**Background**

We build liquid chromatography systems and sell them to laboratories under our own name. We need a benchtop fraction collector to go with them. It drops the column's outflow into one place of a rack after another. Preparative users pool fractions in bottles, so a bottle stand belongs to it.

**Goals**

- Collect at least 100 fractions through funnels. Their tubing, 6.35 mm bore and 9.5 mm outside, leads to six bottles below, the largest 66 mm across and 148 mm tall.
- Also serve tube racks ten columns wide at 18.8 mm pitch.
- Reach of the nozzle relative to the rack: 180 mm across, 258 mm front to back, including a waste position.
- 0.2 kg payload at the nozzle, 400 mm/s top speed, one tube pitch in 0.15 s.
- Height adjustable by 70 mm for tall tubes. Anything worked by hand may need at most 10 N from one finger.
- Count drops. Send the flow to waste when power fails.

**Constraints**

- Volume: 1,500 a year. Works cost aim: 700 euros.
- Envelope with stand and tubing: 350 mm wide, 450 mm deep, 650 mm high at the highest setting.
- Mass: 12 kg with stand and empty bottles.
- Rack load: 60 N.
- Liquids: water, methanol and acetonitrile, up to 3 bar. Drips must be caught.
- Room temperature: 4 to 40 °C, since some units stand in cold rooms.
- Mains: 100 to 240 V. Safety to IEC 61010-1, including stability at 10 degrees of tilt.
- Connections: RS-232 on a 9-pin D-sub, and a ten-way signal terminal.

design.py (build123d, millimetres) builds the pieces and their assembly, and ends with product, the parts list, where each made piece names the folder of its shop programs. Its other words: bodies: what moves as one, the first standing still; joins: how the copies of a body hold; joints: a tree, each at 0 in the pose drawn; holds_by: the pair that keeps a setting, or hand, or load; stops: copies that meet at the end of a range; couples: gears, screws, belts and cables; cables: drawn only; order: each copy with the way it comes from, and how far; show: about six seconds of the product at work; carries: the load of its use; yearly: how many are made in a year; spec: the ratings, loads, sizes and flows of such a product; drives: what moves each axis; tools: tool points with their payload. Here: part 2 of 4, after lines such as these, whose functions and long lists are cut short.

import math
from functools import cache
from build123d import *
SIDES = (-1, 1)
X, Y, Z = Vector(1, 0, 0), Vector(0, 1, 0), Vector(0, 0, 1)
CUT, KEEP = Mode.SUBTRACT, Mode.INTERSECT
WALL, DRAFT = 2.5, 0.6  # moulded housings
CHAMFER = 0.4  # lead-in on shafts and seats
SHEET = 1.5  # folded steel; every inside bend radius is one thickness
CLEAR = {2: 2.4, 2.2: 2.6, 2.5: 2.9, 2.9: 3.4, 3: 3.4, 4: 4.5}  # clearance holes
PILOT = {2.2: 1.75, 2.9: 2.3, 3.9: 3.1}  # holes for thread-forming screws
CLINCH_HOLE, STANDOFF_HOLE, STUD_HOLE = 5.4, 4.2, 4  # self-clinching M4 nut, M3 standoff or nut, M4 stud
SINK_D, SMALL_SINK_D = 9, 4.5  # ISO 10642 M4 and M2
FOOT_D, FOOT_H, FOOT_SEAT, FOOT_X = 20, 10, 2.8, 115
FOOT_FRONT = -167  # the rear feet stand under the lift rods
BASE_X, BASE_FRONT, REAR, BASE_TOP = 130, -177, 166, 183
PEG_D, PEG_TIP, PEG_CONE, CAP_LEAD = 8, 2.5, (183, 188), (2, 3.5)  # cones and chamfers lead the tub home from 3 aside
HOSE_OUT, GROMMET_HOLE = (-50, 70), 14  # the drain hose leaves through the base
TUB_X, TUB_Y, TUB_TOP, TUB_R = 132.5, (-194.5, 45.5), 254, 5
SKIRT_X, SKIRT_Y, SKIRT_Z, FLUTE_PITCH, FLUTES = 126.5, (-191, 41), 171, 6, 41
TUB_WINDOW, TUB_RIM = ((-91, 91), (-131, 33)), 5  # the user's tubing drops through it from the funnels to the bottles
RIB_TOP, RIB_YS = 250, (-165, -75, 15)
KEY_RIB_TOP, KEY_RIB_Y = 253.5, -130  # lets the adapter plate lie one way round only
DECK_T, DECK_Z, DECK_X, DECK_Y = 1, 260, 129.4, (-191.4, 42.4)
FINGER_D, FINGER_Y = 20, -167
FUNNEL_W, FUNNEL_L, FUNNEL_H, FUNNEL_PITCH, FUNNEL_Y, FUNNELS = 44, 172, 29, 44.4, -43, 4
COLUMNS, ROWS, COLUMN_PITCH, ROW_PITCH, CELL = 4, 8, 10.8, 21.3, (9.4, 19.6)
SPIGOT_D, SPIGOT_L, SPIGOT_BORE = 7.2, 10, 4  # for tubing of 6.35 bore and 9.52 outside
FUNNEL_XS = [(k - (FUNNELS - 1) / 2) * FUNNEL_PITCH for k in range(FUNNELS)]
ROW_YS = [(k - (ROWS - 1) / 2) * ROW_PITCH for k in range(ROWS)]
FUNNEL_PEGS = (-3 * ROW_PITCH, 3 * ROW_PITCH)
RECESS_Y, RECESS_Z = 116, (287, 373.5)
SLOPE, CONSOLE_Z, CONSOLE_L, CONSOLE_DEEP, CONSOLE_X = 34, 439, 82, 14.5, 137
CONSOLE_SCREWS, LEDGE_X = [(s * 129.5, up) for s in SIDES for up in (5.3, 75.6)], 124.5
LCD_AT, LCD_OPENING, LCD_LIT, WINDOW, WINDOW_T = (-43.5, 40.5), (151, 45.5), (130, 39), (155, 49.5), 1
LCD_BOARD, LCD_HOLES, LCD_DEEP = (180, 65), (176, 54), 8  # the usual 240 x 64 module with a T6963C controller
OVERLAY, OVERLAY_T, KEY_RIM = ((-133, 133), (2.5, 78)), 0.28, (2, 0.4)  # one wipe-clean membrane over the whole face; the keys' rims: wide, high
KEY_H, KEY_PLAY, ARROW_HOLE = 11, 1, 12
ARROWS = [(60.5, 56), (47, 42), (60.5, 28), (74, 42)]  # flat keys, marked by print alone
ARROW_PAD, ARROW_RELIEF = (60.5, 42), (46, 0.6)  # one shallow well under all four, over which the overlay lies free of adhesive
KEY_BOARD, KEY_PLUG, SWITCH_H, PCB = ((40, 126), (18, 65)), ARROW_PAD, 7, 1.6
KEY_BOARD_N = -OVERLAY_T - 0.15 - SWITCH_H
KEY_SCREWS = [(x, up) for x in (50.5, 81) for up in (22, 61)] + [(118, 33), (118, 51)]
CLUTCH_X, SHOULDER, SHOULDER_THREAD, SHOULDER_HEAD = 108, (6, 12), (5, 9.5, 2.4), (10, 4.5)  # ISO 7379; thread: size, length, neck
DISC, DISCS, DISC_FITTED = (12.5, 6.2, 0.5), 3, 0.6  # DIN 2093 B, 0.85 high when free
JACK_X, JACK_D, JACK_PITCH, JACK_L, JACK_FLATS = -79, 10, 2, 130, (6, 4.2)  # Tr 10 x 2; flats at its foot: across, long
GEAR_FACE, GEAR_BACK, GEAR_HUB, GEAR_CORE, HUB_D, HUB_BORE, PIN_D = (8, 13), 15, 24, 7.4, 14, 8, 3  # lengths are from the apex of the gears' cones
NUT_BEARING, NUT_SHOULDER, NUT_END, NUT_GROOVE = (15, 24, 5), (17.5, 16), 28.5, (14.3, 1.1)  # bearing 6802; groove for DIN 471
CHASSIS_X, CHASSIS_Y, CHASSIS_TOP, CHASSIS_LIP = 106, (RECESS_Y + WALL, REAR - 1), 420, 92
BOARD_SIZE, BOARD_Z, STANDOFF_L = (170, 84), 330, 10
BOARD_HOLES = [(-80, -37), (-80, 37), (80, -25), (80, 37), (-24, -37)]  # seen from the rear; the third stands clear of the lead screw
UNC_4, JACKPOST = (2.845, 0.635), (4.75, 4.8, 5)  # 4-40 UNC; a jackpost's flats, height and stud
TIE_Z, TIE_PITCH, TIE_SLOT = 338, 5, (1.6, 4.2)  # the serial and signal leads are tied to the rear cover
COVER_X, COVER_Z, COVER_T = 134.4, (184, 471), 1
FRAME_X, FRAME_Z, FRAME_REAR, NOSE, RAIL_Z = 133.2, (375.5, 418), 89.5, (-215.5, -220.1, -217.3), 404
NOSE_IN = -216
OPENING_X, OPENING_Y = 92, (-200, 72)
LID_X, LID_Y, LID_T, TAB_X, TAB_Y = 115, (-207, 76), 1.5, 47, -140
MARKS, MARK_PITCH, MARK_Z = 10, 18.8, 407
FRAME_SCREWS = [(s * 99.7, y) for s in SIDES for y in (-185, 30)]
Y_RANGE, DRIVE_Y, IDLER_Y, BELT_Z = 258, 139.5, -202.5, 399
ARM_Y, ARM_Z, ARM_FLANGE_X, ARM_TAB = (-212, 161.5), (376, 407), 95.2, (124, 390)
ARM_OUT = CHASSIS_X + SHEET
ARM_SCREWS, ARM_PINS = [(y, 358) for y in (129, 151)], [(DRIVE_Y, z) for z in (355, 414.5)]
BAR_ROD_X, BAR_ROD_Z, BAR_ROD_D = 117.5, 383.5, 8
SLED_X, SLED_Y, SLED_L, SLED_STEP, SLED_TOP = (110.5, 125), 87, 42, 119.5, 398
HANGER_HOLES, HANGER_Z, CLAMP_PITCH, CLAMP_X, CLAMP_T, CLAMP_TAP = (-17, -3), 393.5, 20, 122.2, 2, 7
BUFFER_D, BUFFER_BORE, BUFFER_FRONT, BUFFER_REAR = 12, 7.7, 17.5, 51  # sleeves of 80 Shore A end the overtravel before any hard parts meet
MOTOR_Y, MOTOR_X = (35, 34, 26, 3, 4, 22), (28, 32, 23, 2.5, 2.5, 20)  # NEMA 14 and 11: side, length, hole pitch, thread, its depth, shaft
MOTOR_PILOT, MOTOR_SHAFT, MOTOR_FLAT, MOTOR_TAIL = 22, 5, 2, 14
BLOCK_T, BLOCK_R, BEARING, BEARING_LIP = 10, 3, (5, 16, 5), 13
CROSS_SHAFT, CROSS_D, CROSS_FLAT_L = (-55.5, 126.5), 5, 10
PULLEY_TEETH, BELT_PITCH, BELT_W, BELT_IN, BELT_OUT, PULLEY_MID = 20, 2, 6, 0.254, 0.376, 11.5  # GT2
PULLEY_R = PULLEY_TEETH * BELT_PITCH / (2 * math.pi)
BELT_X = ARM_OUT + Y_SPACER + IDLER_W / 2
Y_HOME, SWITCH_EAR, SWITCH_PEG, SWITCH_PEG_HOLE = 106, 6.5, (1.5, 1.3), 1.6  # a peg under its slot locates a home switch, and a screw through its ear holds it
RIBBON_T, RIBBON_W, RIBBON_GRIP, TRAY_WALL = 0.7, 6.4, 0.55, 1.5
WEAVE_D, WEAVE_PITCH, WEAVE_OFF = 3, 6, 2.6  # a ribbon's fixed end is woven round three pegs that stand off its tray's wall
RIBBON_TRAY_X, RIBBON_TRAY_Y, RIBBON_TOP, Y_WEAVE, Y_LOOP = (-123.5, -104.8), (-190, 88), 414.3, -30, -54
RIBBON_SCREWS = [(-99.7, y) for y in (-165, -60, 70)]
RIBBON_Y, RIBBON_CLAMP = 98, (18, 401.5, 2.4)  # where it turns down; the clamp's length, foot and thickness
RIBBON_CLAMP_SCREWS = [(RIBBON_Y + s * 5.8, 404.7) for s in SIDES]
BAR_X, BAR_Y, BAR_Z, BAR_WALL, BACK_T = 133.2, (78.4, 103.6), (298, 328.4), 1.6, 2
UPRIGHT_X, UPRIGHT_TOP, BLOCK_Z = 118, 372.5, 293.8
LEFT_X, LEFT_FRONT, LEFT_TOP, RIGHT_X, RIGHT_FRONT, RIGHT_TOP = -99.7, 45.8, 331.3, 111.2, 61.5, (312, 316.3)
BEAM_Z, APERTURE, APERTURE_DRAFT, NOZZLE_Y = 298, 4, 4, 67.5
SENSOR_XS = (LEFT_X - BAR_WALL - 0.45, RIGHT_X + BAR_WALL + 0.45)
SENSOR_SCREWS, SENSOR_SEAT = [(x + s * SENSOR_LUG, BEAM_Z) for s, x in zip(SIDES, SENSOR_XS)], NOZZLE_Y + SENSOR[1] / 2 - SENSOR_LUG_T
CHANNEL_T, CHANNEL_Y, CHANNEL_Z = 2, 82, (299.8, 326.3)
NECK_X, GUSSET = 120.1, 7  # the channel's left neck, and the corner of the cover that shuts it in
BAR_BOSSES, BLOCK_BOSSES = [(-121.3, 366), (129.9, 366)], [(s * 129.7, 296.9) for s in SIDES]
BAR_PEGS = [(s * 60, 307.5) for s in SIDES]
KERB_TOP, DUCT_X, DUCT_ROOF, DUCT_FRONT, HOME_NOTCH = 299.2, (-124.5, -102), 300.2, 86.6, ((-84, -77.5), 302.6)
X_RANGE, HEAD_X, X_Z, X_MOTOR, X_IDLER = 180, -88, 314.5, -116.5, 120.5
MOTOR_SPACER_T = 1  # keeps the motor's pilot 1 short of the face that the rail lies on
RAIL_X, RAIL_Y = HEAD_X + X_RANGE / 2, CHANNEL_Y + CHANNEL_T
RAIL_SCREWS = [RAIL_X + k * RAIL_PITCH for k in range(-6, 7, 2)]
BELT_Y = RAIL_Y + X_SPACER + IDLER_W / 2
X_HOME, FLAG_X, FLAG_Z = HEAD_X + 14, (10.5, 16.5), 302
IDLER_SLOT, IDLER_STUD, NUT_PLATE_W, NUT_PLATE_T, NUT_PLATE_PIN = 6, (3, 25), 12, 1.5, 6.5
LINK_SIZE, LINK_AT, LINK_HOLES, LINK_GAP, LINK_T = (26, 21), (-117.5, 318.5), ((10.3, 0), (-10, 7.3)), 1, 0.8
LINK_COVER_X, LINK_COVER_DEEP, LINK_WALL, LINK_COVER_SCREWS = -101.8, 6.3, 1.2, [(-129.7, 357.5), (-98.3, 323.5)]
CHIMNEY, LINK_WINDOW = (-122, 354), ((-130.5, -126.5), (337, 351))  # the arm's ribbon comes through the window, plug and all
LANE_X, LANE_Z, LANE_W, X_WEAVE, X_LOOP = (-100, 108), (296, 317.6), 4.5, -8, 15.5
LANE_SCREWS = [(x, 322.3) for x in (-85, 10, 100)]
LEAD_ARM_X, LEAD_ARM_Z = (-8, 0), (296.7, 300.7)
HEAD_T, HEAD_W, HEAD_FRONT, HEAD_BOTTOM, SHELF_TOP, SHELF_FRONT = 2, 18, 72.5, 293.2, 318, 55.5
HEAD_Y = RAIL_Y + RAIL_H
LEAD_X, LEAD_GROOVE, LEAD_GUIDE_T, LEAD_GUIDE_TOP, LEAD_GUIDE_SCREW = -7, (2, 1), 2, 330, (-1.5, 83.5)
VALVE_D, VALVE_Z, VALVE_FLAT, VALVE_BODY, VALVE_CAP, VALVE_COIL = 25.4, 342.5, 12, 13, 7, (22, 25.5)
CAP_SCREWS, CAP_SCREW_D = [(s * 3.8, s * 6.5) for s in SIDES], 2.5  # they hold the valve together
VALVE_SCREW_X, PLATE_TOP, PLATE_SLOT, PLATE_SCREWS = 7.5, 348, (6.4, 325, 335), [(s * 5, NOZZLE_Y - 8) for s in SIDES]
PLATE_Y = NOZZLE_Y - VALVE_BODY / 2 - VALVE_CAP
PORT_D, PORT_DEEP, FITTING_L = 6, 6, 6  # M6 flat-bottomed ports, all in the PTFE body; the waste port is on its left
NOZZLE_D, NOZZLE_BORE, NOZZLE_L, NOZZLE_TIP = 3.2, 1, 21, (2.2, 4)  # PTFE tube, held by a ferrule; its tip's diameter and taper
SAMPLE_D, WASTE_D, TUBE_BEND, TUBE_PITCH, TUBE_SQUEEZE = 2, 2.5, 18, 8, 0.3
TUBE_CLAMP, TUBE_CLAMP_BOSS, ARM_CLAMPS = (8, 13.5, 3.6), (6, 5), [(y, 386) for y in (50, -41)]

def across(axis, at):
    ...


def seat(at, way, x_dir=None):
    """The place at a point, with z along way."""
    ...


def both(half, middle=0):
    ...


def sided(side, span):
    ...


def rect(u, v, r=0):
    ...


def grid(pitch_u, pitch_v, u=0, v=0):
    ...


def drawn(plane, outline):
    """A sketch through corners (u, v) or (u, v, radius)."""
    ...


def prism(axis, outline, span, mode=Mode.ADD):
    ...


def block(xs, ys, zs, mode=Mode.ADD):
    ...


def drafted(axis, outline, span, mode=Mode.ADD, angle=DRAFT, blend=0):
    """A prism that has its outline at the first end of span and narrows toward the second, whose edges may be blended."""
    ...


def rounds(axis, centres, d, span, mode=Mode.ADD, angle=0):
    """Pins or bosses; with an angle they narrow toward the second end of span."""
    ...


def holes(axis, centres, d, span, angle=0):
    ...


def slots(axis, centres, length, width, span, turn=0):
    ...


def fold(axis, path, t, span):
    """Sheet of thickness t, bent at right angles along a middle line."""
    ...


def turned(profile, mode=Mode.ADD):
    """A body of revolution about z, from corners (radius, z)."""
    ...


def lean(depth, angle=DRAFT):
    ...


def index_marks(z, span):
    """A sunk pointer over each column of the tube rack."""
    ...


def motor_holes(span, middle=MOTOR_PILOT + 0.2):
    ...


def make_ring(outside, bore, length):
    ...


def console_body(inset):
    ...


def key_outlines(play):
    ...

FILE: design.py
LCD_OUTLINE = rect(both(LCD_OPENING[0] / 2, LCD_AT[0]), both(LCD_OPENING[1] / 2, LCD_AT[1]), 1)


def console_skin():
    with BuildPart() as skin:
        add(console_body(0))
        prism("z", rect(*[(low - 0.3, high + 0.3) for low, high in OVERLAY], 1.3), (-OVERLAY_T, 0), CUT)
        prism("z", rect(both(WINDOW[0] / 2 + 0.2, LCD_AT[0]), both(WINDOW[1] / 2 + 0.2, LCD_AT[1]), 1), (-OVERLAY_T - WINDOW_T, 0), CUT)
        holes("z", [ARROW_PAD], ARROW_RELIEF[0], (-OVERLAY_T - ARROW_RELIEF[1], 0))
    return skin.part


LCD_SCREWS, LCD_N = grid(*LCD_HOLES, *LCD_AT), -WALL - LCD_DEEP - 0.3  # the module seats on its bosses only


def make_console():
    with BuildPart() as console:
        add(console_skin())
        add(console_body(WALL), mode=CUT)
        for outline in [LCD_OUTLINE, *key_outlines(KEY_PLAY)]:
            prism("z", outline, (-WALL, 0), CUT)
        holes("z", ARROWS, ARROW_HOLE, (-WALL, 0))  # for the switches' stems
        for x, up in LCD_SCREWS[:2]:  # the display's left bosses run into the wall
            drafted("z", rect((WALL - CONSOLE_X - 1, x), both(2.4, up)), (-WALL, LCD_N))
        for centres, end in ((CONSOLE_SCREWS, -CONSOLE_DEEP), (LCD_SCREWS, LCD_N), (KEY_SCREWS, KEY_BOARD_N)):
            rounds("z", centres, 4.8, (-WALL, end), angle=DRAFT)
            holes("z", centres, PILOT[2.2] + 0.05, (end, 0.7 - WALL), DRAFT)
    return console.part


def make_display_window():
    with BuildPart() as window:
        prism("z", rect(both(WINDOW[0] / 2), both(WINDOW[1] / 2), 1), (0, WINDOW_T))
    return window.part


def key_rims(z):
    """The ridges that are embossed round the oblong keys, standing on the level z."""
    wide, high = KEY_RIM
    with BuildPart() as rims:
        for outer, inner in zip(key_outlines(0), key_outlines(high - wide)):
            drafted("z", outer, (z, z + high), angle=45)
            drafted("z", inner, (z + high, z), CUT, 45)
    return rims.part


def make_key_overlay():
    with BuildPart() as overlay:  # self-adhesive polyester
        prism("z", rect(*OVERLAY, 1), (-OVERLAY_T, 0))
        prism("z", LCD_OUTLINE, (-OVERLAY_T, 0), CUT)
        add(key_rims(0))
        add(key_rims(-OVERLAY_T), mode=CUT)
    return overlay.part


BOARD_DRILLS = {"Main board": 3.2, "Key board": 2.7, "Junction board": 2.2}


def make_board(xs, ys, centres, d, t=PCB):
    with BuildPart() as board:
        block(xs, ys, (0, t))
        holes("z", centres, d, (0, t))
    return board.part


def make_key_board():
    return make_board(*KEY_BOARD, KEY_SCREWS, BOARD_DRILLS["Key board"])


def make_main_board():
    return make_board(both(BOARD_SIZE[0] / 2), both(BOARD_SIZE[1] / 2), BOARD_HOLES, BOARD_DRILLS["Main board"])


def make_junction_board():
    return make_board(both(LINK_SIZE[0] / 2), both(LINK_SIZE[1] / 2), LINK_HOLES, BOARD_DRILLS["Junction board"], LINK_T)


# Frame and Y axis

FRAME_SECTION = [(-FRAME_X, FRAME_Z[0]), (FRAME_X, FRAME_Z[0]), *[(s * (FRAME_X - lean(FRAME_Z[1] - FRAME_Z[0])), FRAME_Z[1], 1.5) for s in (1, -1)]]


@cache
def frame_skin():
    low, top = FRAME_Z
    with BuildPart() as frame:
        with BuildSketch(across("x", -FRAME_X)):
            with BuildLine():
                Polyline((NOSE[2], low), (FRAME_REAR, low), (FRAME_REAR - lean(top - low), top), (NOSE[0], top))
                ThreePointArc((NOSE[0], top), (NOSE[1], (low + top) / 2), (NOSE[2], low))
            make_face()
        extrude(amount=2 * FRAME_X, dir=X)
        prism("y", FRAME_SECTION, (NOSE[1] - 1, FRAME_REAR), KEEP)
        drafted("z", rect(both(OPENING_X), OPENING_Y, 4), (top, RAIL_Z), CUT)
        for s in SIDES:  # tabs round the lid
            for ys in ((LID_Y[0] - 2.3, LID_Y[0] - 0.3), (LID_Y[1] + 0.3, LID_Y[1] + 2.3)):
                block(both(2.5, s * TAB_X), ys, (top, top + LID_T))
            block(sided(s, (LID_X + 0.3, LID_X + 2.3)), both(2.5, TAB_Y), (top, top + LID_T))
        index_marks(MARK_Z, (NOSE[1] - 1, NOSE[1] + 1.2))
    return frame.part


def make_frame_cover():
    low, roof = FRAME_Z[0], FRAME_Z[1] - WALL
    with BuildPart() as room:
        prism("x", [(NOSE_IN, low), (FRAME_REAR, low), (FRAME_REAR, roof), (NOSE_IN + 2.3, roof), (NOSE_IN + lean(RAIL_Z - low), RAIL_Z)], both(FRAME_X))
        prism("y", [(s * (FRAME_X - WALL - lean(z - low)), z, r) for s, z, r in ((-1, low, 0), (1, low, 0), (1, roof, 0.8), (-1, roof, 0.8))], (NOSE[1], FRAME_REAR), KEEP)
        drafted("z", rect(both(OPENING_X + 2), (OPENING_Y[0] - 2, OPENING_Y[1] + 2), 6), (roof, RAIL_Z), CUT)
        for s in SIDES:  # the noses turn in to meet the arm channels
            drafted("z", rect(sided(s, (CHASSIS_X - 0.2, CHASSIS_X + 3)), (NOSE[1], ARM_Y[0] - 0.3)), (roof, low), CUT)
    with BuildPart() as frame:
        add(frame_skin())
        add(room.part, mode=CUT)
        drafted("z", rect(both(CHASSIS_X + 0.3), (NOSE[1] - 5, FRAME_REAR + 5)), (low, RAIL_Z), CUT)
        rounds("z", FRAME_SCREWS, 6.4, (roof, ARM_Z[1]), angle=DRAFT)
        holes("z", FRAME_SCREWS, PILOT[2.9] + 0.05, (ARM_Z[1], roof), DRAFT)
    return frame.part


def make_lid():
    with BuildPart() as lid:
        prism("z", rect(both(LID_X), LID_Y, 3), (0, LID_T))
    return lid.part


def make_arm_channel(side):
    mid, web, bend = CHASSIS_X + SHEET / 2, (CHASSIS_X, ARM_OUT), 2 * SHEET
    front, rear, shoulder = ARM_Y[0], ARM_Y[1] - bend, ARM_Z[1] - bend
    lap = CHASSIS_Y[0] + bend
    with BuildPart() as arm:
        prism("x", [(front + bend, ARM_Z[0]), (lap, ARM_Z[0], 1), (lap, ARM_SCREWS[0][1] - 8, 2), (rear, ARM_SCREWS[0][1] - 8, 2), (rear, CHASSIS_TOP - 2, 2), (lap, CHASSIS_TOP - 2, 2),
                    (lap - 6, shoulder), (front, shoulder, 1), (front, ARM_TAB[1] + 2, 0.5), (front + bend + 1, ARM_TAB[1] + 2, 0.7), (front + bend + 1, ARM_TAB[1], 0.7), (front + bend, ARM_TAB[1])], web)
        fold("y", [(mid, ARM_TAB[1]), (mid, ARM_Z[1] - SHEET / 2), (ARM_FLANGE_X, ARM_Z[1] - SHEET / 2)], SHEET, (OPENING_Y[0] + 6, RECESS_Y - 7))
        fold("z", [(ARM_TAB[0], front + SHEET / 2), (mid, front + SHEET / 2), (mid, ARM_Y[1] - SHEET / 2), (ARM_TAB[0], ARM_Y[1] - SHEET / 2)], SHEET, (ARM_Z[0], ARM_TAB[1]))
        holes("y", [(BAR_ROD_X, BAR_ROD_Z)], CLEAR[4], ARM_Y)
        holes("z", [c for c in FRAME_SCREWS if c[0] > 0], CLEAR[2.9], (shoulder, ARM_Z[1]))
        slots("x", [(IDLER_Y, BELT_Z)], 7, CLEAR[3], web)  # tensions the belt
        holes("x", ARM_SCREWS, CLEAR[4], web)
        holes("x", ARM_PINS, PIN_D, web)
        motor_holes(web, MOTOR_PILOT + 0.2 if side < 0 else BEARING_LIP)  # the right arm shuts the bearings in
        if side < 0:
            mirror(about=Plane.YZ, mode=Mode.REPLACE)
            holes("z", RIBBON_SCREWS, CLEAR[2.2], (shoulder, ARM_Z[1]))
        else:
            holes("x", [(Y_HOME + SWITCH_EAR, BELT_Z)], 2, web)
            holes("x", [(Y_HOME, BELT_Z)], SWITCH_PEG_HOLE, web)
            holes("x", ARM_CLAMPS, STANDOFF_HOLE, web)
    return arm.part


def tube_clamp_skin():
    length, wide, t = TUBE_CLAMP
    with BuildPart() as clamp:
        drafted("z", rect(both(length / 2), both(wide / 2), 1), (0, t), blend=0.5)
        rounds("z", [(0, 0)], TUBE_CLAMP_BOSS[0], (t, TUBE_CLAMP_BOSS[1]))
    return clamp.part


def make_tube_clamp():
    """Its grooves are shallower than the tubes, which it squeezes against the wall when it is screwed home."""
    with BuildPart() as clamp:
        add(tube_clamp_skin())
        for s, tube in zip(SIDES, (SAMPLE_D, WASTE_D)):
            (left, right), deep, r = both(tube / 2, s * TUBE_PITCH / 2), tube - TUBE_SQUEEZE, tube / 2 - 0.2
            prism("x", [(left, 0), (right, 0), (right, deep, r), (left, deep, r)], both(TUBE_CLAMP[0]), CUT)
        holes("z", [(0, 0)], CLEAR[3], (0, TUBE_CLAMP_BOSS[1]), DRAFT)
    return clamp.part


RIBBON_FLOOR = ARM_Z[1] + TRAY_WALL


def weave(middle):
    return [middle + k * WEAVE_PITCH for k in (-1, 0, 1)]


def ribbon_tray_skin():
    edge, wall = RIBBON_TRAY_X
    with BuildPart() as tray:
        prism("z", rect((edge, wall + TRAY_WALL), RIBBON_TRAY_Y), (ARM_Z[1], RIBBON_FLOOR))
        drafted("z", rect((wall, wall + TRAY_WALL), RIBBON_TRAY_Y), (RIBBON_FLOOR, RIBBON_TOP))
        rounds("z", [(wall - WEAVE_OFF, y) for y in weave(Y_WEAVE)], WEAVE_D, (RIBBON_FLOOR, RIBBON_TOP), angle=DRAFT)
        for x, y in RIBBON_SCREWS:
            prism("z", rect((wall, x + 3.5), both(4.5, y), 1), (ARM_Z[1], RIBBON_FLOOR))
        rounds("z", RIBBON_SCREWS, 5, (RIBBON_FLOOR, RIBBON_TOP - 1), angle=DRAFT)
    return tray.part


def make_ribbon_tray():
    with BuildPart() as tray:
        add(ribbon_tray_skin())
        holes("z", RIBBON_SCREWS, PILOT[2.2] + 0.05, (ARM_Z[1], RIBBON_TOP), DRAFT)
    return tray.part


def make_bearing_block():
    half = MOTOR_Y[0] / 2
    with BuildPart() as housing:  # has the face of a NEMA 14 motor
        prism("z", rect(both(half), both(half), BLOCK_R), (-BLOCK_T, 0))
        rounds("z", [(0, 0)], MOTOR_PILOT, (0, SHEET))
        holes("z", [(0, 0)], BEARING[1], (SHEET - 2 * BEARING[2], SHEET))
        chamfer(housing.edges().group_by(Axis.Z)[-1], CHAMFER)
        holes("z", [(0, 0)], BEARING_LIP, (-BLOCK_T, 0))
        holes("z", grid(MOTOR_Y[2], MOTOR_Y[2]), 3, (-BLOCK_T, 0))
    return housing.part


def make_cross_shaft():
    with BuildPart() as shaft:
        rounds("z", [(0, 0)], CROSS_D, CROSS_SHAFT)
        chamfer(shaft.edges().filter_by(GeomType.CIRCLE), CHAMFER)
        for ends in ((CROSS_SHAFT[0], CROSS_SHAFT[0] + CROSS_FLAT_L), (CROSS_SHAFT[1] - CROSS_FLAT_L, CROSS_SHAFT[1])):
            block(both(CROSS_D), (MOTOR_FLAT, CROSS_D), ends, CUT)
    return shaft.part


def make_front_buffer():
    return make_ring(BUFFER_D, BUFFER_BORE, BUFFER_FRONT)


def make_rear_buffer():
    return make_ring(BUFFER_D, BUFFER_BORE, BUFFER_REAR)


BELT_BED = BELT_Z - PULLEY_R - BELT_OUT
SLED_SECTION = [(x - BAR_ROD_X, z - BAR_ROD_Z, r) for x, z, r in (
    (SLED_X[0], ARM_Z[0], 3), (SLED_X[1], ARM_Z[0], 3), (SLED_X[1], SLED_TOP, 0.4), (SLED_STEP, SLED_TOP, 0.4), (SLED_STEP, BELT_BED, 0.4), (SLED_X[0], BELT_BED, 0.4))]
SLED_SIDE_HOLES = [(s * y, HANGER_Z - BAR_ROD_Z) for s in SIDES for y in HANGER_HOLES]


def make_y_carriage():
    top = SLED_TOP - BAR_ROD_Z
    with BuildPart() as sled:
        prism("y", SLED_SECTION, both(SLED_L / 2))
        holes("y", [(0, 0)], BAR_ROD_D + 2, both(SLED_L / 2))
        holes("x", SLED_SIDE_HOLES, 3, (0, SLED_X[1] - BAR_ROD_X))
        holes("z", [(CLAMP_X - BAR_ROD_X, y) for y in both(CLAMP_PITCH / 2)], 3, (top, top - CLAMP_TAP))
        holes("z", [(CLAMP_X - BAR_ROD_X, y) for y in both(CLAMP_PITCH / 2)], 2.5, (top, top - CLAMP_TAP - 2))
    return sled.part


def belt_grooves(count):
    return [(k - (count - 1) / 2) * BELT_PITCH for k in range(count)]


def y_clamp_skin():
    grip, shoe = BELT_Z - PULLEY_R + BELT_IN - SLED_TOP, both(BELT_W / 2 + 0.6, BELT_X - BAR_ROD_X)
    with BuildPart() as clamp:  # its plate is also the flag for the home switch
        prism("z", rect((SLED_X[0] - BAR_ROD_X, SLED_X[1] - BAR_ROD_X - 0.2), both(SLED_L / 2), 1), (0, CLAMP_T))
        drafted("z", rect(shoe, both(12)), (0, grip))
        for y in belt_grooves(11):
            prism("x", [(y - 0.7, grip), (y + 0.7, grip), (y + 0.4, grip + 0.8), (y - 0.4, grip + 0.8)], shoe, CUT)
    return clamp.part


def make_y_belt_clamp():
    with BuildPart() as clamp:
        add(y_clamp_skin())
        drafted("z", rect(both(1.8, BELT_X - BAR_ROD_X), both(10), 0.8), (CLAMP_T, -2.5), CUT, blend=0.5)
        holes("z", [(CLAMP_X - BAR_ROD_X, y) for y in both(CLAMP_PITCH / 2)], CLEAR[3] - 0.2, (0, CLAMP_T))
    return clamp.part


# Crossbar and X axis

HANGER_X = SLED_X[1] + CHANNEL_T
X_MOTOR_SCREWS = grid(MOTOR_X[2], MOTOR_X[2], X_MOTOR, X_Z)
LINK = Plane((LINK_AT[0], BAR_Y[1] + BACK_T + LINK_GAP, LINK_AT[1]), -X, Y)
LINK_SCREWS = [(LINK_AT[0] - u, LINK_AT[1] + v) for u, v in LINK_HOLES]
IDLER_HOLES = [(X_IDLER, X_Z), (X_IDLER, X_Z - NUT_PLATE_PIN)]


def hanger_outline(side, root):
    """The left hanger reaches up beside the ribbon's tray; the ribbon runs down its outer face."""
    rear, front, finger = BAR_Y[1], SLED_Y + HANGER_HOLES[0] - 5, both(RIBBON_CLAMP[0] / 2, RIBBON_Y)
    head = ([(rear, SLED_TOP - 12, 3), (SLED_Y + 4, SLED_TOP, 3)] if side > 0 else
            [(rear, SLED_TOP - 6, 2), (finger[1], SLED_TOP, 2), (finger[1], RIBBON_TOP, 1), (finger[0], RIBBON_TOP, 1), (finger[0], SLED_TOP, 2)])
    return [(RAIL_Y + CHANNEL_T, root), (rear, root), *head, (front, SLED_TOP, 3), (front, BAR_ROD_Z, 3), (RAIL_Y + CHANNEL_T, ARM_Z[0], 3)]


def make_crossbar_channel():
    t, mid, hanger = CHANNEL_T, CHANNEL_Y + CHANNEL_T / 2, SLED_X[1] + CHANNEL_T / 2
    plate, (low, top), neck, roots = (CHANNEL_Y, RAIL_Y), CHANNEL_Z, LEFT_TOP + 15, (LEFT_TOP + 0.7, CHANNEL_Z[1])
    pad, shoulder, bend, inner, slant = both(MOTOR_X[0] / 2 + 0.3, X_MOTOR), X_Z + 14.6, HANGER_X - 2 * t, UPRIGHT_X - 0.5, GUSSET + 1.3
    with BuildPart() as channel:
        prism("y", [(pad[0], low, 1), (HANGER_X + 2, low, 1), (HANGER_X + 2, top - t, 1), (bend, top - t, 0.5), (bend, neck), (inner, neck, 1), (inner, top - 2 * t, 2),
                    (pad[1], top - 2 * t, 1), (pad[1], shoulder, 1), (slant - NECK_X, shoulder, 1), (-NECK_X, shoulder + slant, 2), (-NECK_X, neck, 1),
                    (-bend, neck), (-bend, shoulder, 1), (pad[0], shoulder, 1)], plate)
        fold("x", [(mid, X_Z), (mid, top - t / 2), (BAR_Y[1], top - t / 2)], t, (HEAD_X - 8, RIGHT_X - 2))  # the back plate bears on this flange
        for s, root in zip(SIDES, roots):
            fold("z", [(s * (bend - 1), mid), (s * hanger, mid), (s * hanger, BAR_Y[1])], t, (root, neck))
            prism("x", hanger_outline(s, root), sided(s, (SLED_X[1], HANGER_X)))
        holes("x", [(SLED_Y + y, HANGER_Z) for y in HANGER_HOLES], CLEAR[3], both(HANGER_X))
        holes("x", RIBBON_CLAMP_SCREWS, 2, (-HANGER_X, 0))
        holes("y", [(X_MOTOR, X_Z)], MOTOR_PILOT + 0.2, plate)
        holes("y", X_MOTOR_SCREWS, CLEAR[2.5], plate)
        holes("y", [(x, X_Z) for x in RAIL_SCREWS] + [(X_HOME + SWITCH_EAR, FLAG_Z)], 2, plate)
        holes("y", [(X_HOME, FLAG_Z)], SWITCH_PEG_HOLE, plate)
        prism("y", rect(HOME_NOTCH[0], (low - 5, HOME_NOTCH[1]), 1), plate, CUT)  # the home switch's lead goes through it into the duct
        holes("y", BAR_PEGS[:1], 3.2, plate)
        slots("y", BAR_PEGS[1:], 4.4, 3.2, plate)
        slots("y", IDLER_HOLES, IDLER_SLOT, CLEAR[3], plate)  # tensions the belt
    return channel.part


def make_motor_spacer():
    side, pitch, thick = MOTOR_X[0], MOTOR_X[2], (0, MOTOR_SPACER_T)
    with BuildPart() as spacer:
        prism("z", rect(both(side / 2), both(side / 2), (side - pitch) / 2), thick)
        holes("z", [(0, 0)], MOTOR_PILOT + 0.4, thick)
        holes("z", grid(pitch, pitch), CLEAR[2.5], thick)
    return spacer.part

def make_nut_plate():
    with BuildPart() as plate:
        prism("z", rect(both(NUT_PLATE_W / 2), (-NUT_PLATE_PIN - 4, NUT_PLATE_W / 2), 1.5), (0, NUT_PLATE_T))
        holes("z", [(0, 0)], IDLER_STUD[0], (0, NUT_PLATE_T))
        holes("z", [(0, -NUT_PLATE_PIN)], PIN_D, (0, NUT_PLATE_T))
    return plate.part


def ribbon_clamp_skin():
    length, foot, t = RIBBON_CLAMP
    with BuildPart() as clamp:
        drafted("x", rect(both(length / 2), (foot - RIBBON_TOP, 0), 1), (0, -t))
        with Locations(*[seat((-t, y - RIBBON_Y, z - RIBBON_TOP), -X) for y, z in RIBBON_CLAMP_SCREWS]):
            CounterSinkHole(CLEAR[2] / 2, SMALL_SINK_D / 2, t, 90)
    return clamp.part


def make_ribbon_clamp():
    """Squeezes the ribbon on both sides of the fold where it turns down the hanger. The origin is at the top of the hanger's finger."""
    down, along, far = both(RIBBON_W / 2 + 0.2), (RIBBON_FLOOR - RIBBON_TOP, 0), -RIBBON_CLAMP[0]
    with BuildPart() as clamp:
        add(ribbon_clamp_skin())
        for ys, zs, deep in ((down, (far, 0), RIBBON_GRIP), ((far, down[1]), along, RIBBON_GRIP), (down, along, 2 * RIBBON_T)):
            block((-deep, 0), ys, zs, CUT)
    return clamp.part


def bar_outline(sole, left):
    return [(-BAR_X, BLOCK_Z), (left, BLOCK_Z), (left, sole), (RIGHT_X, sole), (RIGHT_X, BLOCK_Z), (BAR_X, BLOCK_Z), (BAR_X, UPRIGHT_TOP), (UPRIGHT_X, UPRIGHT_TOP),
            (UPRIGHT_X, BAR_Z[1]), (LEFT_X, BAR_Z[1]), (LEFT_X, LEFT_TOP), (GUSSET - UPRIGHT_X, LEFT_TOP), (-UPRIGHT_X, LEFT_TOP + GUSSET), (-UPRIGHT_X, UPRIGHT_TOP), (-BAR_X, UPRIGHT_TOP)]


def bar_blocks(inset):
    """The housings of the X motor and the drop beam at the crossbar's ends, or the rooms in them."""
    rear, low = BAR_Y[1], BLOCK_Z + inset
    with BuildPart() as left:
        drafted("y", rect((inset - BAR_X, LEFT_X - inset), (low, LEFT_TOP - inset)), (rear, LEFT_FRONT + (inset and inset + 1.2)))
        if not inset:
            with BuildSketch(across("x", -BAR_X)):
                with BuildLine():
                    Polyline((LEFT_FRONT + 1.3, low), (rear, low), (rear, LEFT_TOP), (LEFT_FRONT + 1.3, LEFT_TOP))
                    ThreePointArc((LEFT_FRONT + 1.3, LEFT_TOP), (LEFT_FRONT + 0.1, (low + LEFT_TOP) / 2), (LEFT_FRONT + 1.3, low))
                make_face()
            extrude(amount=BAR_X, dir=X, mode=KEEP)
            fillet(left.faces().sort_by(Axis.Y)[0].edges(), 1)
    with BuildPart() as right:
        drafted("y", rect((RIGHT_X + inset, BAR_X - inset), (low, RIGHT_TOP[1] + 1)), (rear, RIGHT_FRONT + inset))
        prism("x", [(RIGHT_FRONT, 0), (rear, 0), (rear, RIGHT_TOP[1] - inset), (BAR_Y[0], RIGHT_TOP[1] - inset - 0.3), (RIGHT_FRONT, RIGHT_TOP[0] - inset)], (0, BAR_X), KEEP)
        if not inset:
            fillet(right.faces().sort_by(Axis.Y)[0].edges(), 1)
    return [left.part, right.part]


@cache
def bar_skin():
    with BuildPart() as skin:
        drafted("y", bar_outline(BAR_Z[0], LEFT_X), BAR_Y[::-1])
        add(bar_blocks(0))
        index_marks(BAR_Z[0] + 4, (BAR_Y[0], BAR_Y[0] + 0.3))
        holes("x", [(NOZZLE_Y, BEAM_Z)], APERTURE, (SENSOR_XS[0], LEFT_X), -APERTURE_DRAFT)
        slots("x", [(NOZZLE_Y, BLOCK_Z)], 2 * (BEAM_Z - BLOCK_Z) + APERTURE, APERTURE, (RIGHT_X, SENSOR_XS[1]), 90)  # the right aperture is open below
    return skin.part


def make_crossbar_cover():
    w, inside = BAR_WALL, (BAR_Y[1], BAR_Y[0] + BAR_WALL + 0.2)
    roof, wall = LEFT_TOP - w, -UPRIGHT_X - w
    with BuildPart() as cover:
        add(bar_skin())
        add(bar_blocks(w), mode=CUT)
        drafted("y", rect(both(BAR_X - w), (BAR_Z[0] + w, BAR_Z[1] - w)), inside, CUT)
        drafted("y", rect((LEFT_X - w - 1, RIGHT_X + w + 1), (KERB_TOP, X_Z)), inside, CUT)
        drafted("y", rect((LEFT_X, RIGHT_X + w + 1), (BLOCK_Z - 5, X_Z)), (BAR_Y[1], CHANNEL_Y - 0.2), CUT)  # open below, for the head's bracket; leaves the lip and the kerb
        drafted("y", [(w - BAR_X, X_Z), (LEFT_X - w, X_Z), (LEFT_X - w, roof), (wall + GUSSET + 1, roof), (wall, roof + GUSSET + 1), (wall, UPRIGHT_TOP + 5), (w - BAR_X, UPRIGHT_TOP + 5)], inside, CUT)
        drafted("y", rect((UPRIGHT_X - 3, BAR_X - w), (X_Z, UPRIGHT_TOP + 5)), inside, CUT)
        rounds("y", BAR_BOSSES, 5, inside[::-1], angle=DRAFT)
        for corner, sensor, front in zip(BLOCK_BOSSES, SENSOR_SCREWS, (LEFT_FRONT + w + 1, RIGHT_FRONT + w - 0.2)):
            rounds("y", [corner], 4.6 + 2 * lean(BAR_Y[1] - front), (front, BAR_Y[1]), angle=DRAFT)
            rounds("y", [sensor], 4.2 + 2 * lean(SENSOR_SEAT - front), (front, SENSOR_SEAT), angle=DRAFT)
            drafted("y", rect(both(1.3, sensor[0]), (BLOCK_Z + w, BEAM_Z)), (front, SENSOR_SEAT))  # ties the boss to the floor
            holes("y", [sensor], PILOT[2.2] + 0.05, (SENSOR_SEAT, max(front, SENSOR_SEAT - 12)), DRAFT)
        add(bar_skin(), mode=KEEP)
        holes("y", BAR_BOSSES + BLOCK_BOSSES, PILOT[2.2] + 0.05, (BAR_Y[1], BAR_Y[1] - 10), DRAFT)
        rounds("y", BAR_PEGS, 5, (inside[1], CHANNEL_Y))
        rounds("y", BAR_PEGS, 3, (CHANNEL_Y, RAIL_Y - 0.2))
    return cover.part


def make_crossbar_back():
    t, thick = BACK_T, (BAR_Y[1], BAR_Y[1] + BACK_T)
    mid, flange, relief = sum(thick) / 2, DUCT_ROOF + t / 2, (DUCT_X[0] - t, DUCT_X[1] + t)
    with BuildPart() as back:
        prism("y", [(*c, 0.8) for c in bar_outline(LEAD_ARM_Z[1] + 0.7, relief[0])], thick)
        prism("y", rect(relief, (BLOCK_Z - 5, DUCT_ROOF + 2.5 * t), 0.8), thick, CUT)
        fold("x", [(mid, X_Z), (mid, flange), (DUCT_FRONT, flange)], t, DUCT_X)  # the roof of the leads' duct
        holes("y", BAR_BOSSES + BLOCK_BOSSES, CLEAR[2.2], thick)
        holes("y", LANE_SCREWS + LINK_SCREWS + LINK_COVER_SCREWS, 2, thick)
        prism("y", rect(*LINK_WINDOW, 1), thick, CUT)
        slots("y", [(X_IDLER, X_Z)], 12, 9, thick)  # the belt is tensioned through it
    return back.part


LANE_Y = (BAR_Y[1] + BACK_T, BAR_Y[1] + BACK_T + LANE_W)
LANE_MOUTH = (LANE_Z[1] - 2, LANE_Z[1])  # the valve's ribbon goes through the junction cover's wall and the lane's


def lane_outline(wall):
    return rect(*[(low - wall, high + wall) for low, high in (LANE_X, LANE_Z)], 1 + wall)


def cable_tray_skin():
    with BuildPart() as tray:
        drafted("y", lane_outline(TRAY_WALL), (LANE_Y[0], LANE_Y[1] + TRAY_WALL))
        prism("y", rect((LANE_SCREWS[0][0] - 6, LANE_X[1] - 2), (LANE_Z[1], LANE_SCREWS[0][1] + 3.2), 1), (LANE_Y[0], LANE_Y[0] + TRAY_WALL))
    return tray.part


def make_cable_tray():
    with BuildPart() as tray:
        add(cable_tray_skin())
        drafted("y", lane_outline(0), LANE_Y, CUT)
        drafted("y", rect(both(3, LANE_X[0]), LANE_MOUTH), LANE_Y, CUT)
        rounds("y", [(x, LANE_Z[1] - WEAVE_OFF) for x in (*weave(X_WEAVE), LANE_X[0] / 2, LANE_X[0] + 14)], WEAVE_D, (LANE_Y[1], LANE_Y[0] + 0.1), angle=DRAFT)
        holes("y", LANE_SCREWS, CLEAR[2], (LANE_Y[0], LANE_Y[0] + TRAY_WALL))
    return tray.part


def link_outline(inset):
    """Round the junction board and the duct's mouth, clear of the corner screw, with a chimney over the ribbon's window."""
    left, right, low, top, slant = inset - BAR_X, LINK_COVER_X - inset, BLOCK_Z + inset, LEFT_TOP - inset, 9
    step, (side, high) = [v + 2.6 + inset for v in BLOCK_BOSSES[0]], [v - inset for v in CHIMNEY]
    outer, inner = 1.8 - inset, 0.6 + inset
    return [(left, step[1], outer), (*step, inner), (step[0], low, outer), (right, low, outer), (right, top, outer), (side + slant + inset / 2, top, inner),
            (side, top + slant + inset / 2, inner), (side, high, outer), (left, high, outer)]


def junction_cover_skin():
    with BuildPart() as cover:
        drafted("y", link_outline(0), (LANE_Y[0], LANE_Y[0] + LINK_COVER_DEEP))
        for (x, z), way in zip(LINK_COVER_SCREWS, ((0, -1), (-1, 0))):
            ear = [(at - 3 + 1.2 * toward, at + 3) for at, toward in zip((x, z), way)]
            prism("y", rect(*ear, 0.6), (LANE_Y[0], LANE_Y[0] + TRAY_WALL))
    return cover.part


def make_junction_cover():
    room = (LANE_Y[0], LANE_Y[0] + LINK_COVER_DEEP - LINK_WALL)
    with BuildPart() as cover:
        add(junction_cover_skin())
        drafted("y", link_outline(LINK_WALL), room, CUT)
        drafted("y", rect(both(3, LINK_COVER_X), (LANE_MOUTH[0], LANE_MOUTH[1] + 1.5)), room, CUT)
        holes("y", LINK_COVER_SCREWS, CLEAR[2], (LANE_Y[0], LANE_Y[0] + TRAY_WALL))
    return cover.part


CARRIAGE_SCREWS, X_CLAMP_SCREWS, X_CLAMP_SEAT, X_CLAMP_W = grid(8, 12, 0, X_Z), [(x, X_Z) for x in both(8)], 2, 22


def make_head_bracket():
    t, rear, front = HEAD_T, HEAD_Y + HEAD_T / 2, HEAD_FRONT + HEAD_T / 2
    leg, top, shelf = (HEAD_Y, HEAD_Y + HEAD_T), X_Z + 9.4, (SHELF_TOP - HEAD_T, SHELF_TOP)
    with BuildPart() as bracket:
        fold("x", [(rear, top), (rear, HEAD_BOTTOM + t / 2), (front, HEAD_BOTTOM + t / 2), (front, SHELF_TOP - t / 2), (SHELF_FRONT, SHELF_TOP - t / 2)], t, both(HEAD_W / 2))
        fold("x", [(rear, X_Z), (rear, FLAG_Z), (RAIL_Y + 3.9, FLAG_Z)], t, FLAG_X)  # flag for the home switch
        prism("y", [(0, X_Z - 5), (FLAG_X[1], X_Z - 5), (FLAG_X[1], X_Z + 3, 2), (0, X_Z + 3)], leg)
        prism("y", rect(both(X_CLAMP_W / 2), both(3, X_Z), 1), leg)  # ears for the belt clamp
        with Locations(*[seat((x, leg[1], z), Y) for x, z in CARRIAGE_SCREWS]):
            CounterSinkHole(CLEAR[2] / 2, SMALL_SINK_D / 2, t, 90)
        holes("y", X_CLAMP_SCREWS, 2, leg)
        holes("z", [(0, NOZZLE_Y)], NOZZLE_D + 0.3, shelf)
        holes("z", PLATE_SCREWS, 2, shelf)
        holes("z", [LEAD_GUIDE_SCREW], 2, (HEAD_BOTTOM, HEAD_FLOOR))
        block((-HEAD_W, LEAD_X + 2.2), (HEAD_Y - t - 0.5, leg[1]), (HEAD_BOTTOM, LEAD_ARM_Z[1]), CUT)  # lets the valve's ribbon in
    return bracket.part


HEAD_FLOOR, LEAD_GUIDE_Y = HEAD_BOTTOM + HEAD_T, (HEAD_FRONT + HEAD_T, HEAD_Y - HEAD_T - 0.5)


@cache
def lead_guide_skin():
    t, (front, rear), (wide, deep), left = LEAD_GUIDE_T, LEAD_GUIDE_Y, LEAD_GROOVE, -HEAD_W / 2
    with BuildPart() as guide:
        drafted("y", rect((left, LEAD_GUIDE_SCREW[0] + 3.5), (HEAD_FLOOR, HEAD_FLOOR + t + 0.1)), LEAD_GUIDE_Y)
        prism("x", [(front, HEAD_FLOOR + t), (front + t + 0.8, HEAD_FLOOR + t), (front + t, HEAD_FLOOR + t + 0.8), (front + t, LEAD_GUIDE_TOP), (front, LEAD_GUIDE_TOP)], (left + 0.1, LEAD_X + wide))
        drafted("y", rect(both(wide / 2, LEAD_X), (HEAD_FLOOR - 1, HEAD_FLOOR + deep + 0.1)), (rear, front + t), CUT)
    return guide.part


def lead_guide_moulding():
    front, (wide, deep), bend = LEAD_GUIDE_Y[0], LEAD_GROOVE, HEAD_T
    groove = [(front, HEAD_FLOOR), (front + LEAD_GUIDE_T, HEAD_FLOOR), (front + LEAD_GUIDE_T, HEAD_FLOOR + deep), (front + deep, HEAD_FLOOR + deep + 1.2), (front + deep, LEAD_GUIDE_TOP), (front, LEAD_GUIDE_TOP)]
    with BuildPart() as guide:
        add(lead_guide_skin())
        prism("x", groove, both(wide / 2 - 0.1, LEAD_X), CUT)
        prism("x", [(front, HEAD_FLOOR), (front + 0.65 * bend, HEAD_FLOOR), (front, HEAD_FLOOR + 0.65 * bend)], both(HEAD_W), CUT)  # clears the bracket's bend
    return guide.part


def make_lead_guide():
    """Its groove faces the bracket, so that a wall stands between the ribbon and the crossbar's cover."""
    with BuildPart() as guide:
        add(lead_guide_moulding())
        with Locations((*LEAD_GUIDE_SCREW, HEAD_FLOOR + LEAD_GUIDE_T)):
            CounterSinkHole(CLEAR[2] / 2, SMALL_SINK_D / 2, counter_sink_angle=90)
    return guide.part


def make_valve_plate():
    t, upright = HEAD_T, (PLATE_Y - HEAD_T, PLATE_Y)
    with BuildPart() as plate:
        fold("x", [(PLATE_Y - t / 2, VALVE_Z), (PLATE_Y - t / 2, SHELF_TOP + t / 2), (NOZZLE_Y + 4.5, SHELF_TOP + t / 2)], t, both(HEAD_W / 2))
        prism("y", rect(both(VALVE_SCREW_X + 3.5), (VALVE_Z - 4.5, PLATE_TOP), 3), upright)
        prism("y", rect(both(PLATE_SLOT[0] / 2), PLATE_SLOT[1:], 1), upright, CUT)
        holes("y", [(x, VALVE_Z + z) for x, z in CAP_SCREWS[1:]], 2 * CAP_SCREW_D, upright)  # a notch for the valve's own screw
        holes("y", [(x, VALVE_Z) for x in both(VALVE_SCREW_X)], CLEAR[3], upright)
        holes("z", [(0, NOZZLE_Y)], NOZZLE_D + 0.3, (SHELF_TOP, SHELF_TOP + t))
        holes("z", PLATE_SCREWS, CLEAR[2], (SHELF_TOP, SHELF_TOP + t))
    return plate.part


def x_clamp_skin():
    grip, jaws = BELT_IN - PULLEY_R, [BELT_Y + s * BELT_W / 2 - HEAD_Y - HEAD_T for s in SIDES]
    arm, reach = [z - X_Z for z in LEAD_ARM_Z], LANE_Y[1] - 0.7 - HEAD_Y - HEAD_T
    with BuildPart() as clamp:
        prism("y", rect(both(X_CLAMP_W / 2), (-10.5, 3.7)), (0, jaws[0]))
        drafted("y", rect(both(X_CLAMP_W / 2), (-10.5, grip - 0.75)), jaws)
        drafted("y", rect(both(X_CLAMP_W / 2), (grip, grip + 3)), jaws)
        for x in belt_grooves(10):
            prism("y", [(x - 0.7, grip), (x + 0.7, grip), (x + 0.4, grip + 0.8), (x - 0.4, grip + 0.8)], jaws, CUT)
        rounds("y", [(x, 0) for x, z in X_CLAMP_SCREWS], 5, (jaws[0], X_CLAMP_SEAT))
        prism("y", rect(LEAD_ARM_X, (arm[0], -10.5)), (0, WALL))
        drafted("y", rect(LEAD_ARM_X, arm), (WALL, reach))
        prism("y", rect(both(X_CLAMP_W), both(RIBBON_GRIP / 2, sum(arm) / 2)), (reach - 3, reach), CUT)  # pinches the valve's ribbon
        drafted("y", rect((LEAD_ARM_X[0] - 2, LEAD_X + 1), both(RIBBON_GRIP / 2 + lean(reach), sum(arm) / 2)), (reach, 0), CUT)  # and leads it to the bracket
    return clamp.part


def make_x_belt_clamp():
    """Both ends of the belt are pushed into its toothed slot. The origin is on the bracket, in line with the rail."""
    with BuildPart() as clamp:
        add(x_clamp_skin())
        holes("y", [(x, 0) for x, z in X_CLAMP_SCREWS], CLEAR[2] - 0.2, (0, X_CLAMP_SEAT))
    return clamp.part


def make_nozzle():
    r, bore, (tip, taper) = NOZZLE_D / 2, NOZZLE_BORE / 2, NOZZLE_TIP
    with BuildPart() as nozzle:  # the fitting's ferrule grips it, and seals on the floor of the valve's port
        turned([(bore, PORT_DEEP), (r, PORT_DEEP), (r, taper - NOZZLE_L), (tip / 2, -NOZZLE_L), (bore, -NOZZLE_L)])
    return nozzle.part


# Rack

SKIRT_FRONT = [(-SKIRT_X, SKIRT_Y[0]), *[((k - (FLUTES - 1) / 2) * FLUTE_PITCH + u, SKIRT_Y[0] + v) for k in range(FLUTES) for u, v in ((-0.5, 0), (0, 0.5), (0.5, 0))], (SKIRT_X, SKIRT_Y[0])]
TUB_PEGS = [(s * FOOT_X, FOOT_FRONT) for s in SIDES]


@cache
def tub_skin():
    high = BASE_TOP - SKIRT_Z
    with BuildPart() as skirt:
        extrude(drawn(across("z", BASE_TOP), SKIRT_FRONT + [(SKIRT_X, TUB_Y[1]), (-SKIRT_X, TUB_Y[1])]), high + 1, (0, lean(1, 1.5), -1))
        drafted("z", rect(both(SKIRT_X), (TUB_Y[0], SKIRT_Y[1])), (BASE_TOP, SKIRT_Z), KEEP)
    with BuildPart() as tub:
        drafted("z", rect(both(TUB_X), TUB_Y, TUB_R), (TUB_TOP, BASE_TOP))
        add(skirt.part)
    return tub.part


def make_rack_tub():
    floor, inset = SKIRT_Z + WALL, lambda span, by: (span[0] + by, span[1] - by)
    with BuildPart() as tub:
        add(tub_skin())
        drafted("z", rect(both(TUB_X - WALL), inset(TUB_Y, WALL), TUB_R - WALL), (TUB_TOP, BASE_TOP + WALL), CUT, blend=0.8)
        drafted("z", rect(both(SKIRT_X - WALL), inset(SKIRT_Y, WALL), 1.5), (BASE_TOP + WALL, floor), CUT, blend=0.8)
        for s in SIDES:
            for y, top in [(y, RIB_TOP) for y in RIB_YS] + [(KEY_RIB_Y, KEY_RIB_TOP)]:
                drafted("z", rect(sided(s, (SKIRT_X - 1, TUB_X - 1.3)), both(1.2, y)), (BASE_TOP + WALL, top), angle=0.52)
        drafted("z", rect(*[inset(span, -2) for span in TUB_WINDOW], 8), (floor, floor + TUB_RIM))  # the floor is the drip tray
        drafted("z", rect(*TUB_WINDOW, 6), (floor + TUB_RIM, SKIRT_Z), CUT)
        rounds("z", TUB_PEGS[:1], PEG_D + 4.6, (floor, floor + TUB_RIM), angle=DRAFT)
        holes("z", TUB_PEGS[:1], PEG_D + 0.6, (floor + TUB_RIM, SKIRT_Z), DRAFT)
        for d, span, mode in ((PEG_D + 4.6, (floor, floor + TUB_RIM), Mode.ADD), (PEG_D + 0.6, (floor + TUB_RIM, SKIRT_Z), CUT)):  # a slot lets the tub grow
            loft([drawn(across("z", z), rect(both(r + 1.2, FOOT_X), both(r, FOOT_FRONT), r - 0.5)) for z, r in zip(span, (d / 2, d / 2 - lean(abs(span[1] - span[0]))))], mode=mode)
    return tub.part


def make_adapter_plate():
    t, mid, corner, thick = DECK_T, DECK_Z - DECK_T / 2, 4, (DECK_Z - DECK_T, DECK_Z)
    side, front, rear = DECK_X - t / 2, DECK_Y[0] + t / 2, DECK_Y[1] - t / 2
    with BuildPart() as deck:
        fold("y", [(-side, RIB_TOP), (-side, mid), (side, mid), (side, RIB_TOP)], t, (DECK_Y[0] + corner, DECK_Y[1] - corner))
        fold("x", [(front, RIB_TOP), (front, mid), (rear, mid), (rear, RIB_TOP)], t, both(DECK_X - corner))
        holes("z", [(0, FINGER_Y)], FINGER_D, thick)
        prism("x", rect(both(2.5, KEY_RIB_Y), (RIB_TOP - 5, KEY_RIB_TOP + 0.5), 1), both(DECK_X), CUT)
        slots("z", [(0, FUNNEL_Y + y) for y in ROW_YS], FUNNELS * FUNNEL_PITCH - 1.6, 11, thick)
        holes("z", [(x, FUNNEL_Y + y) for x in FUNNEL_XS for y in FUNNEL_PEGS], 4, thick)
    return deck.part


CELLS = [((k - (COLUMNS - 1) / 2) * COLUMN_PITCH, y) for k in range(COLUMNS) for y in ROW_YS]


@cache
def funnel_skin():
    with BuildPart() as skin:
        drafted("z", rect(both(FUNNEL_W / 2), both(FUNNEL_L / 2), 1.5), (FUNNEL_H, 0))
        rounds("z", CELLS, SPIGOT_D, (0, -SPIGOT_L), angle=1)
        rounds("z", [(0, y) for y in FUNNEL_PEGS], 3.6, (0, -2.5))
    return skin.part


def make_funnel_adapter():
    hopper, throat, corner = 3.2, 1.2, 0.6
    section = lambda z, sizes: drawn(across("z", z), rect(*[both(size / 2) for size in sizes], corner))
    with BuildPart() as cell:
        loft([section(FUNNEL_H, CELL), section(hopper, [size - 2 * lean(FUNNEL_H - hopper) for size in CELL]), section(throat, (5, 5))], ruled=True)
        rounds("z", [(0, 0)], SPIGOT_BORE, (throat, -SPIGOT_L), angle=1)
    with BuildPart() as adapter:
        add(funnel_skin())
        with Locations(*CELLS):
            add(cell.part, mode=CUT)
        for y in ROW_YS[1:]:  # a full cell spills into the next row; the notches run out through the sides
            drafted("z", rect(both(FUNNEL_W), both(3, y - ROW_PITCH / 2)), (FUNNEL_H, FUNNEL_H - 3), CUT, 5)
    return adapter.part


# Bought parts

HEADS = {2: (4, 1.6), 2.2: (4.2, 1.8), 2.5: (5, 2.1), 2.9: (5.5, 2.4), 3: (5.6, 2.4), 3.9: (7.4, 3.2), 4: (8, 3.1)}


def make_screw(d, length, head=None):
    """Pan head with a cross recess; the odd diameters form their own thread."""
    wide, high = head or HEADS[d]
    tip = [(0.1 * d, -length), (d / 2, 0.8 * d - length)] if d in PILOT else [(0.39 * d, -length), (d / 2, 0.12 * d - length)]
    with BuildPart() as screw:
        turned([(0, -length), *tip, (d / 2, 0), (wide / 2, 0), (wide / 2, high, 0.58 * high), (0, high)])
        if head:
            extrude(drawn(across("z", high), [(0.38 * d * math.cos(k * math.pi / 3), 0.38 * d * math.sin(k * math.pi / 3)) for k in range(6)]), -0.36 * d, mode=CUT)
        else:
            with Locations((0, 0, high)):
                for turn in (0, 90):
                    Box(0.5 * wide, 0.12 * wide, 1.1 * high, rotation=(0, 0, turn), mode=CUT)
    return screw.part


def make_sunk_screw(d, length):
    with BuildPart() as screw:
        turned([(0, -length), (d / 2, -length), (d / 2, -0.62 * d), (1.12 * d, 0), (0, 0)])
        with BuildSketch():
            RegularPolygon(0.31 * d, 6, major_radius=False)
        extrude(amount=-0.45 * d, mode=CUT)
    return screw.part


def make_cap_screw(d, length):
    with BuildPart() as screw:
        turned([(0, -length), (d / 2, -length), (d / 2, 0), (0.95 * d, 0), (0.95 * d, d), (0, d)])
        with BuildSketch(across("z", d)):
            RegularPolygon(0.375 * d, 6, major_radius=False)
        extrude(amount=-d / 2, mode=CUT)
    return screw.part


def make_shoulder_screw():
    (d, length), (size, long, neck), (head, high) = SHOULDER, SHOULDER_THREAD, SHOULDER_HEAD
    with BuildPart() as screw:
        turned([(0, -long), (size / 2 - 0.5, -long), (size / 2, 0.5 - long), (size / 2, -neck), (1.93, -neck), (1.93, 0), (d / 2, 0), (d / 2, length),
                (head / 2, length), (head / 2, length + high, 0.4), (0, length + high)])
        with BuildSketch(across("z", length + high)):
            RegularPolygon(1.5, 6, major_radius=False)
        extrude(amount=-2.4, mode=CUT)
    return screw.part


def make_disc_spring():
    outside, bore, t = DISC
    with BuildPart() as spring:  # as fitted
        turned([(bore / 2, 0), (outside / 2, DISC_FITTED - t), (outside / 2, DISC_FITTED), (bore / 2, t)])
    return spring.part


def make_jackpost():
    (flats, high, stud), d = JACKPOST, UNC_4[0]
    with BuildPart() as post:
        with BuildSketch():
            RegularPolygon(flats / 2, 6, major_radius=False)
        extrude(amount=high)
        rounds("z", [(0, 0)], d, (0, -stud))
        holes("z", [(0, 0)], d, (1, high))
    return post.part


def make_cable_tie():
    """Through two slots of the rear cover and over a lead; the origin is on the cover's inner face."""
    half, over = TIE_PITCH / 2, 1
    with BuildPart() as tie:
        prism("y", rect(both(half + 0.5), (-COVER_T - 1, over + 1), 1), both(1.25))
        block((0, 5), both(2.35), (over, over + 3.6))
        block(both(half - 0.5), both(1.25), (-COVER_T, over), CUT)
        block(both(1.4, half), both(1.55), (over + 1, over + 3.6), CUT)  # the tail is cut off in the head
    return tie.part


def make_nut(d, flats, high):
    with BuildPart() as nut:
        with BuildSketch():
            RegularPolygon(flats / 2, 6, major_radius=False)
            Circle(d / 2, mode=CUT)
        extrude(amount=high)
    return nut.part


def make_clinch_nut(d=4, shank=CLINCH_HOLE, wide=7.9, high=2):
    with BuildPart() as nut:
        turned([(d / 2, -0.9), (shank / 2, -0.9), (shank / 2, 0), (wide / 2, 0), (wide / 2, high), (d / 2, high)])
    return nut.part


def make_stud(d, length):
    with BuildPart() as stud:
        turned([(0, 0), (d / 2, 0), (d / 2, length - d / 8), (d / 2 - 0.45, length), (0, length)])
    return stud.part


def make_foot():
    with BuildPart() as foot:
        turned([(2.15, 0), (FOOT_D / 2, 0), (8.5, -FOOT_H, 1.1), (4.5, -FOOT_H), (4.5, -FOOT_SEAT), (5.3, -FOOT_SEAT), (5.3, 1 - FOOT_SEAT), (2.15, 1 - FOOT_SEAT)])
    return foot.part


def make_foot_washer():
    with BuildPart() as washer:
        turned(rect((2.15, 5.3), (-FOOT_SEAT, 1 - FOOT_SEAT)))
    return washer.part


def make_grommet():
    r, flange = GROMMET_HOLE / 2, 2
    with BuildPart() as grommet:
        turned([(r - 2, flange, 0.4), (r + 2, flange, 0.8), (r + 2, 0, 0.8), (r, 0), (r, -SHEET), (r + 2, -SHEET, 0.8), (r + 2, -SHEET - flange, 0.8), (r - 2, -SHEET - flange, 0.4)])
    return grommet.part


def make_bush(bore, length, flange):
    with BuildPart() as bush:
        turned([(bore / 2 + 0.025, 1), (flange / 2, 1), (flange / 2, 0), (bore / 2 + 1, 0), (bore / 2 + 1, 1.8 - length), (bore / 2 + 0.7, 1 - length), (bore / 2 + 0.025, 1 - length)])
    return bush.part


def make_rod(d, length):
    with BuildPart() as rod:
        rounds("z", [(0, 0)], d, (0, length))
        chamfer(rod.edges().filter_by(GeomType.CIRCLE), 0.4)
        for span in ((0, 10), (length - 10, length)):
            holes("z", [(0, 0)], 4, span)
    return rod.part


def make_lead_screw():
    flats, foot = JACK_FLATS
    with BuildPart() as screw:
        rounds("z", [(0, 0)], JACK_D, (-foot, JACK_L - foot))
        chamfer(screw.edges().sort_by(Axis.Z)[-1], 1)
        for s in SIDES:
            block(sided(s, (flats / 2, JACK_D)), both(JACK_D), (-foot, 0), CUT)
        holes("z", [(0, 0)], 4, (-foot, 10 - foot))
    return screw.part


def make_circlip():
    r, lug, gap = NUT_GROOVE[0] / 2, 3.6, 3.3
    with BuildPart() as clip:
        rounds("z", [(0, 0.4)], 2 * r + 3.5, (0, 1))
        block(both(gap / 2 + 3.4), (-r - lug, 0), (0, 1))
        rounds("z", [(0, 0)], 2 * (r + lug), (0, 1), KEEP)
        holes("z", [(0, 0)], 2 * r, (0, 1))
        block(both(gap / 2), (-r - lug, 0), (0, 1), CUT)
        holes("z", [(s * 3.4, -8.4) for s in SIDES], 1.7, (0, 1))
    return clip.part


def make_e_clip():
    with BuildPart() as clip:
        turned(rect((3, 6), (0, 0.7)))
        prism("z", [(1.5, -2.6), (7, -4), (7, 4), (1.5, 2.6)], (0, 1), CUT)
    return clip.part


def make_stepper(side, length, pitch, thread, deep, shaft, corner):
    h = side / 2
    with BuildPart() as motor:
        block(both(h), both(h), (-length, 0))
        chamfer(motor.edges().filter_by(Axis.Z), corner)
        rounds("z", [(0, 0)], MOTOR_PILOT, (0, 2))
        holes("z", [(0, 0)], MOTOR_SHAFT + 0.1, (-length, 2))
        holes("z", [(0, 0)], 0.55 * side, (7 - length, -7))
        holes("z", grid(pitch, pitch), thread, (-deep, 0))
    return motor.part


def make_stepper_rotor(side, length, pitch, thread, deep, shaft, tail):
    with BuildPart() as rotor:
        rounds("z", [(0, 0)], MOTOR_SHAFT, (-length - tail, shaft))
        rounds("z", [(0, 0)], 0.55 * side - 0.3, (7.2 - length, -7.2))
        block(both(3), (MOTOR_FLAT, 3), (4, shaft), CUT)
        if tail:
            block(both(3), (MOTOR_FLAT, 3), (-length - tail, -length - 2), CUT)
    return rotor.part


def toothed_wheel(span):
    rounds("z", [(0, 0)], 2 * (PULLEY_R - BELT_IN), span)
    with BuildSketch(across("z", span[0])) as grooves:
        with PolarLocations(PULLEY_R - BELT_IN, PULLEY_TEETH):
            Polygon((0.3, 0.75), (-0.76, 0.5), (-0.76, -0.5), (0.3, -0.75), align=None)
    extrude(grooves.sketch, span[1] - span[0], Z, mode=CUT)


def make_pulley():
    with BuildPart() as pulley:
        toothed_wheel(both(3.5, PULLEY_MID))
        rounds("z", [(0, 0)], 16, (0, PULLEY_MID - 3.5))
        rounds("z", [(0, 0)], 16, (PULLEY_MID + 3.5, PULLEY_MID + 4.5))
        holes("z", [(0, 0)], MOTOR_SHAFT, (0, 16))
        holes("y", [(0, 3.5)], 3, (0, 8))
    return pulley.part


def make_set_screw():
    with BuildPart() as screw:
        turned([(0, -5), (1.15, -5), (1.5, -4.64), (1.5, 0), (0, 0)])
        with BuildSketch():
            RegularPolygon(0.75, 6, major_radius=False)
        extrude(amount=-2, mode=CUT)
    return screw.part
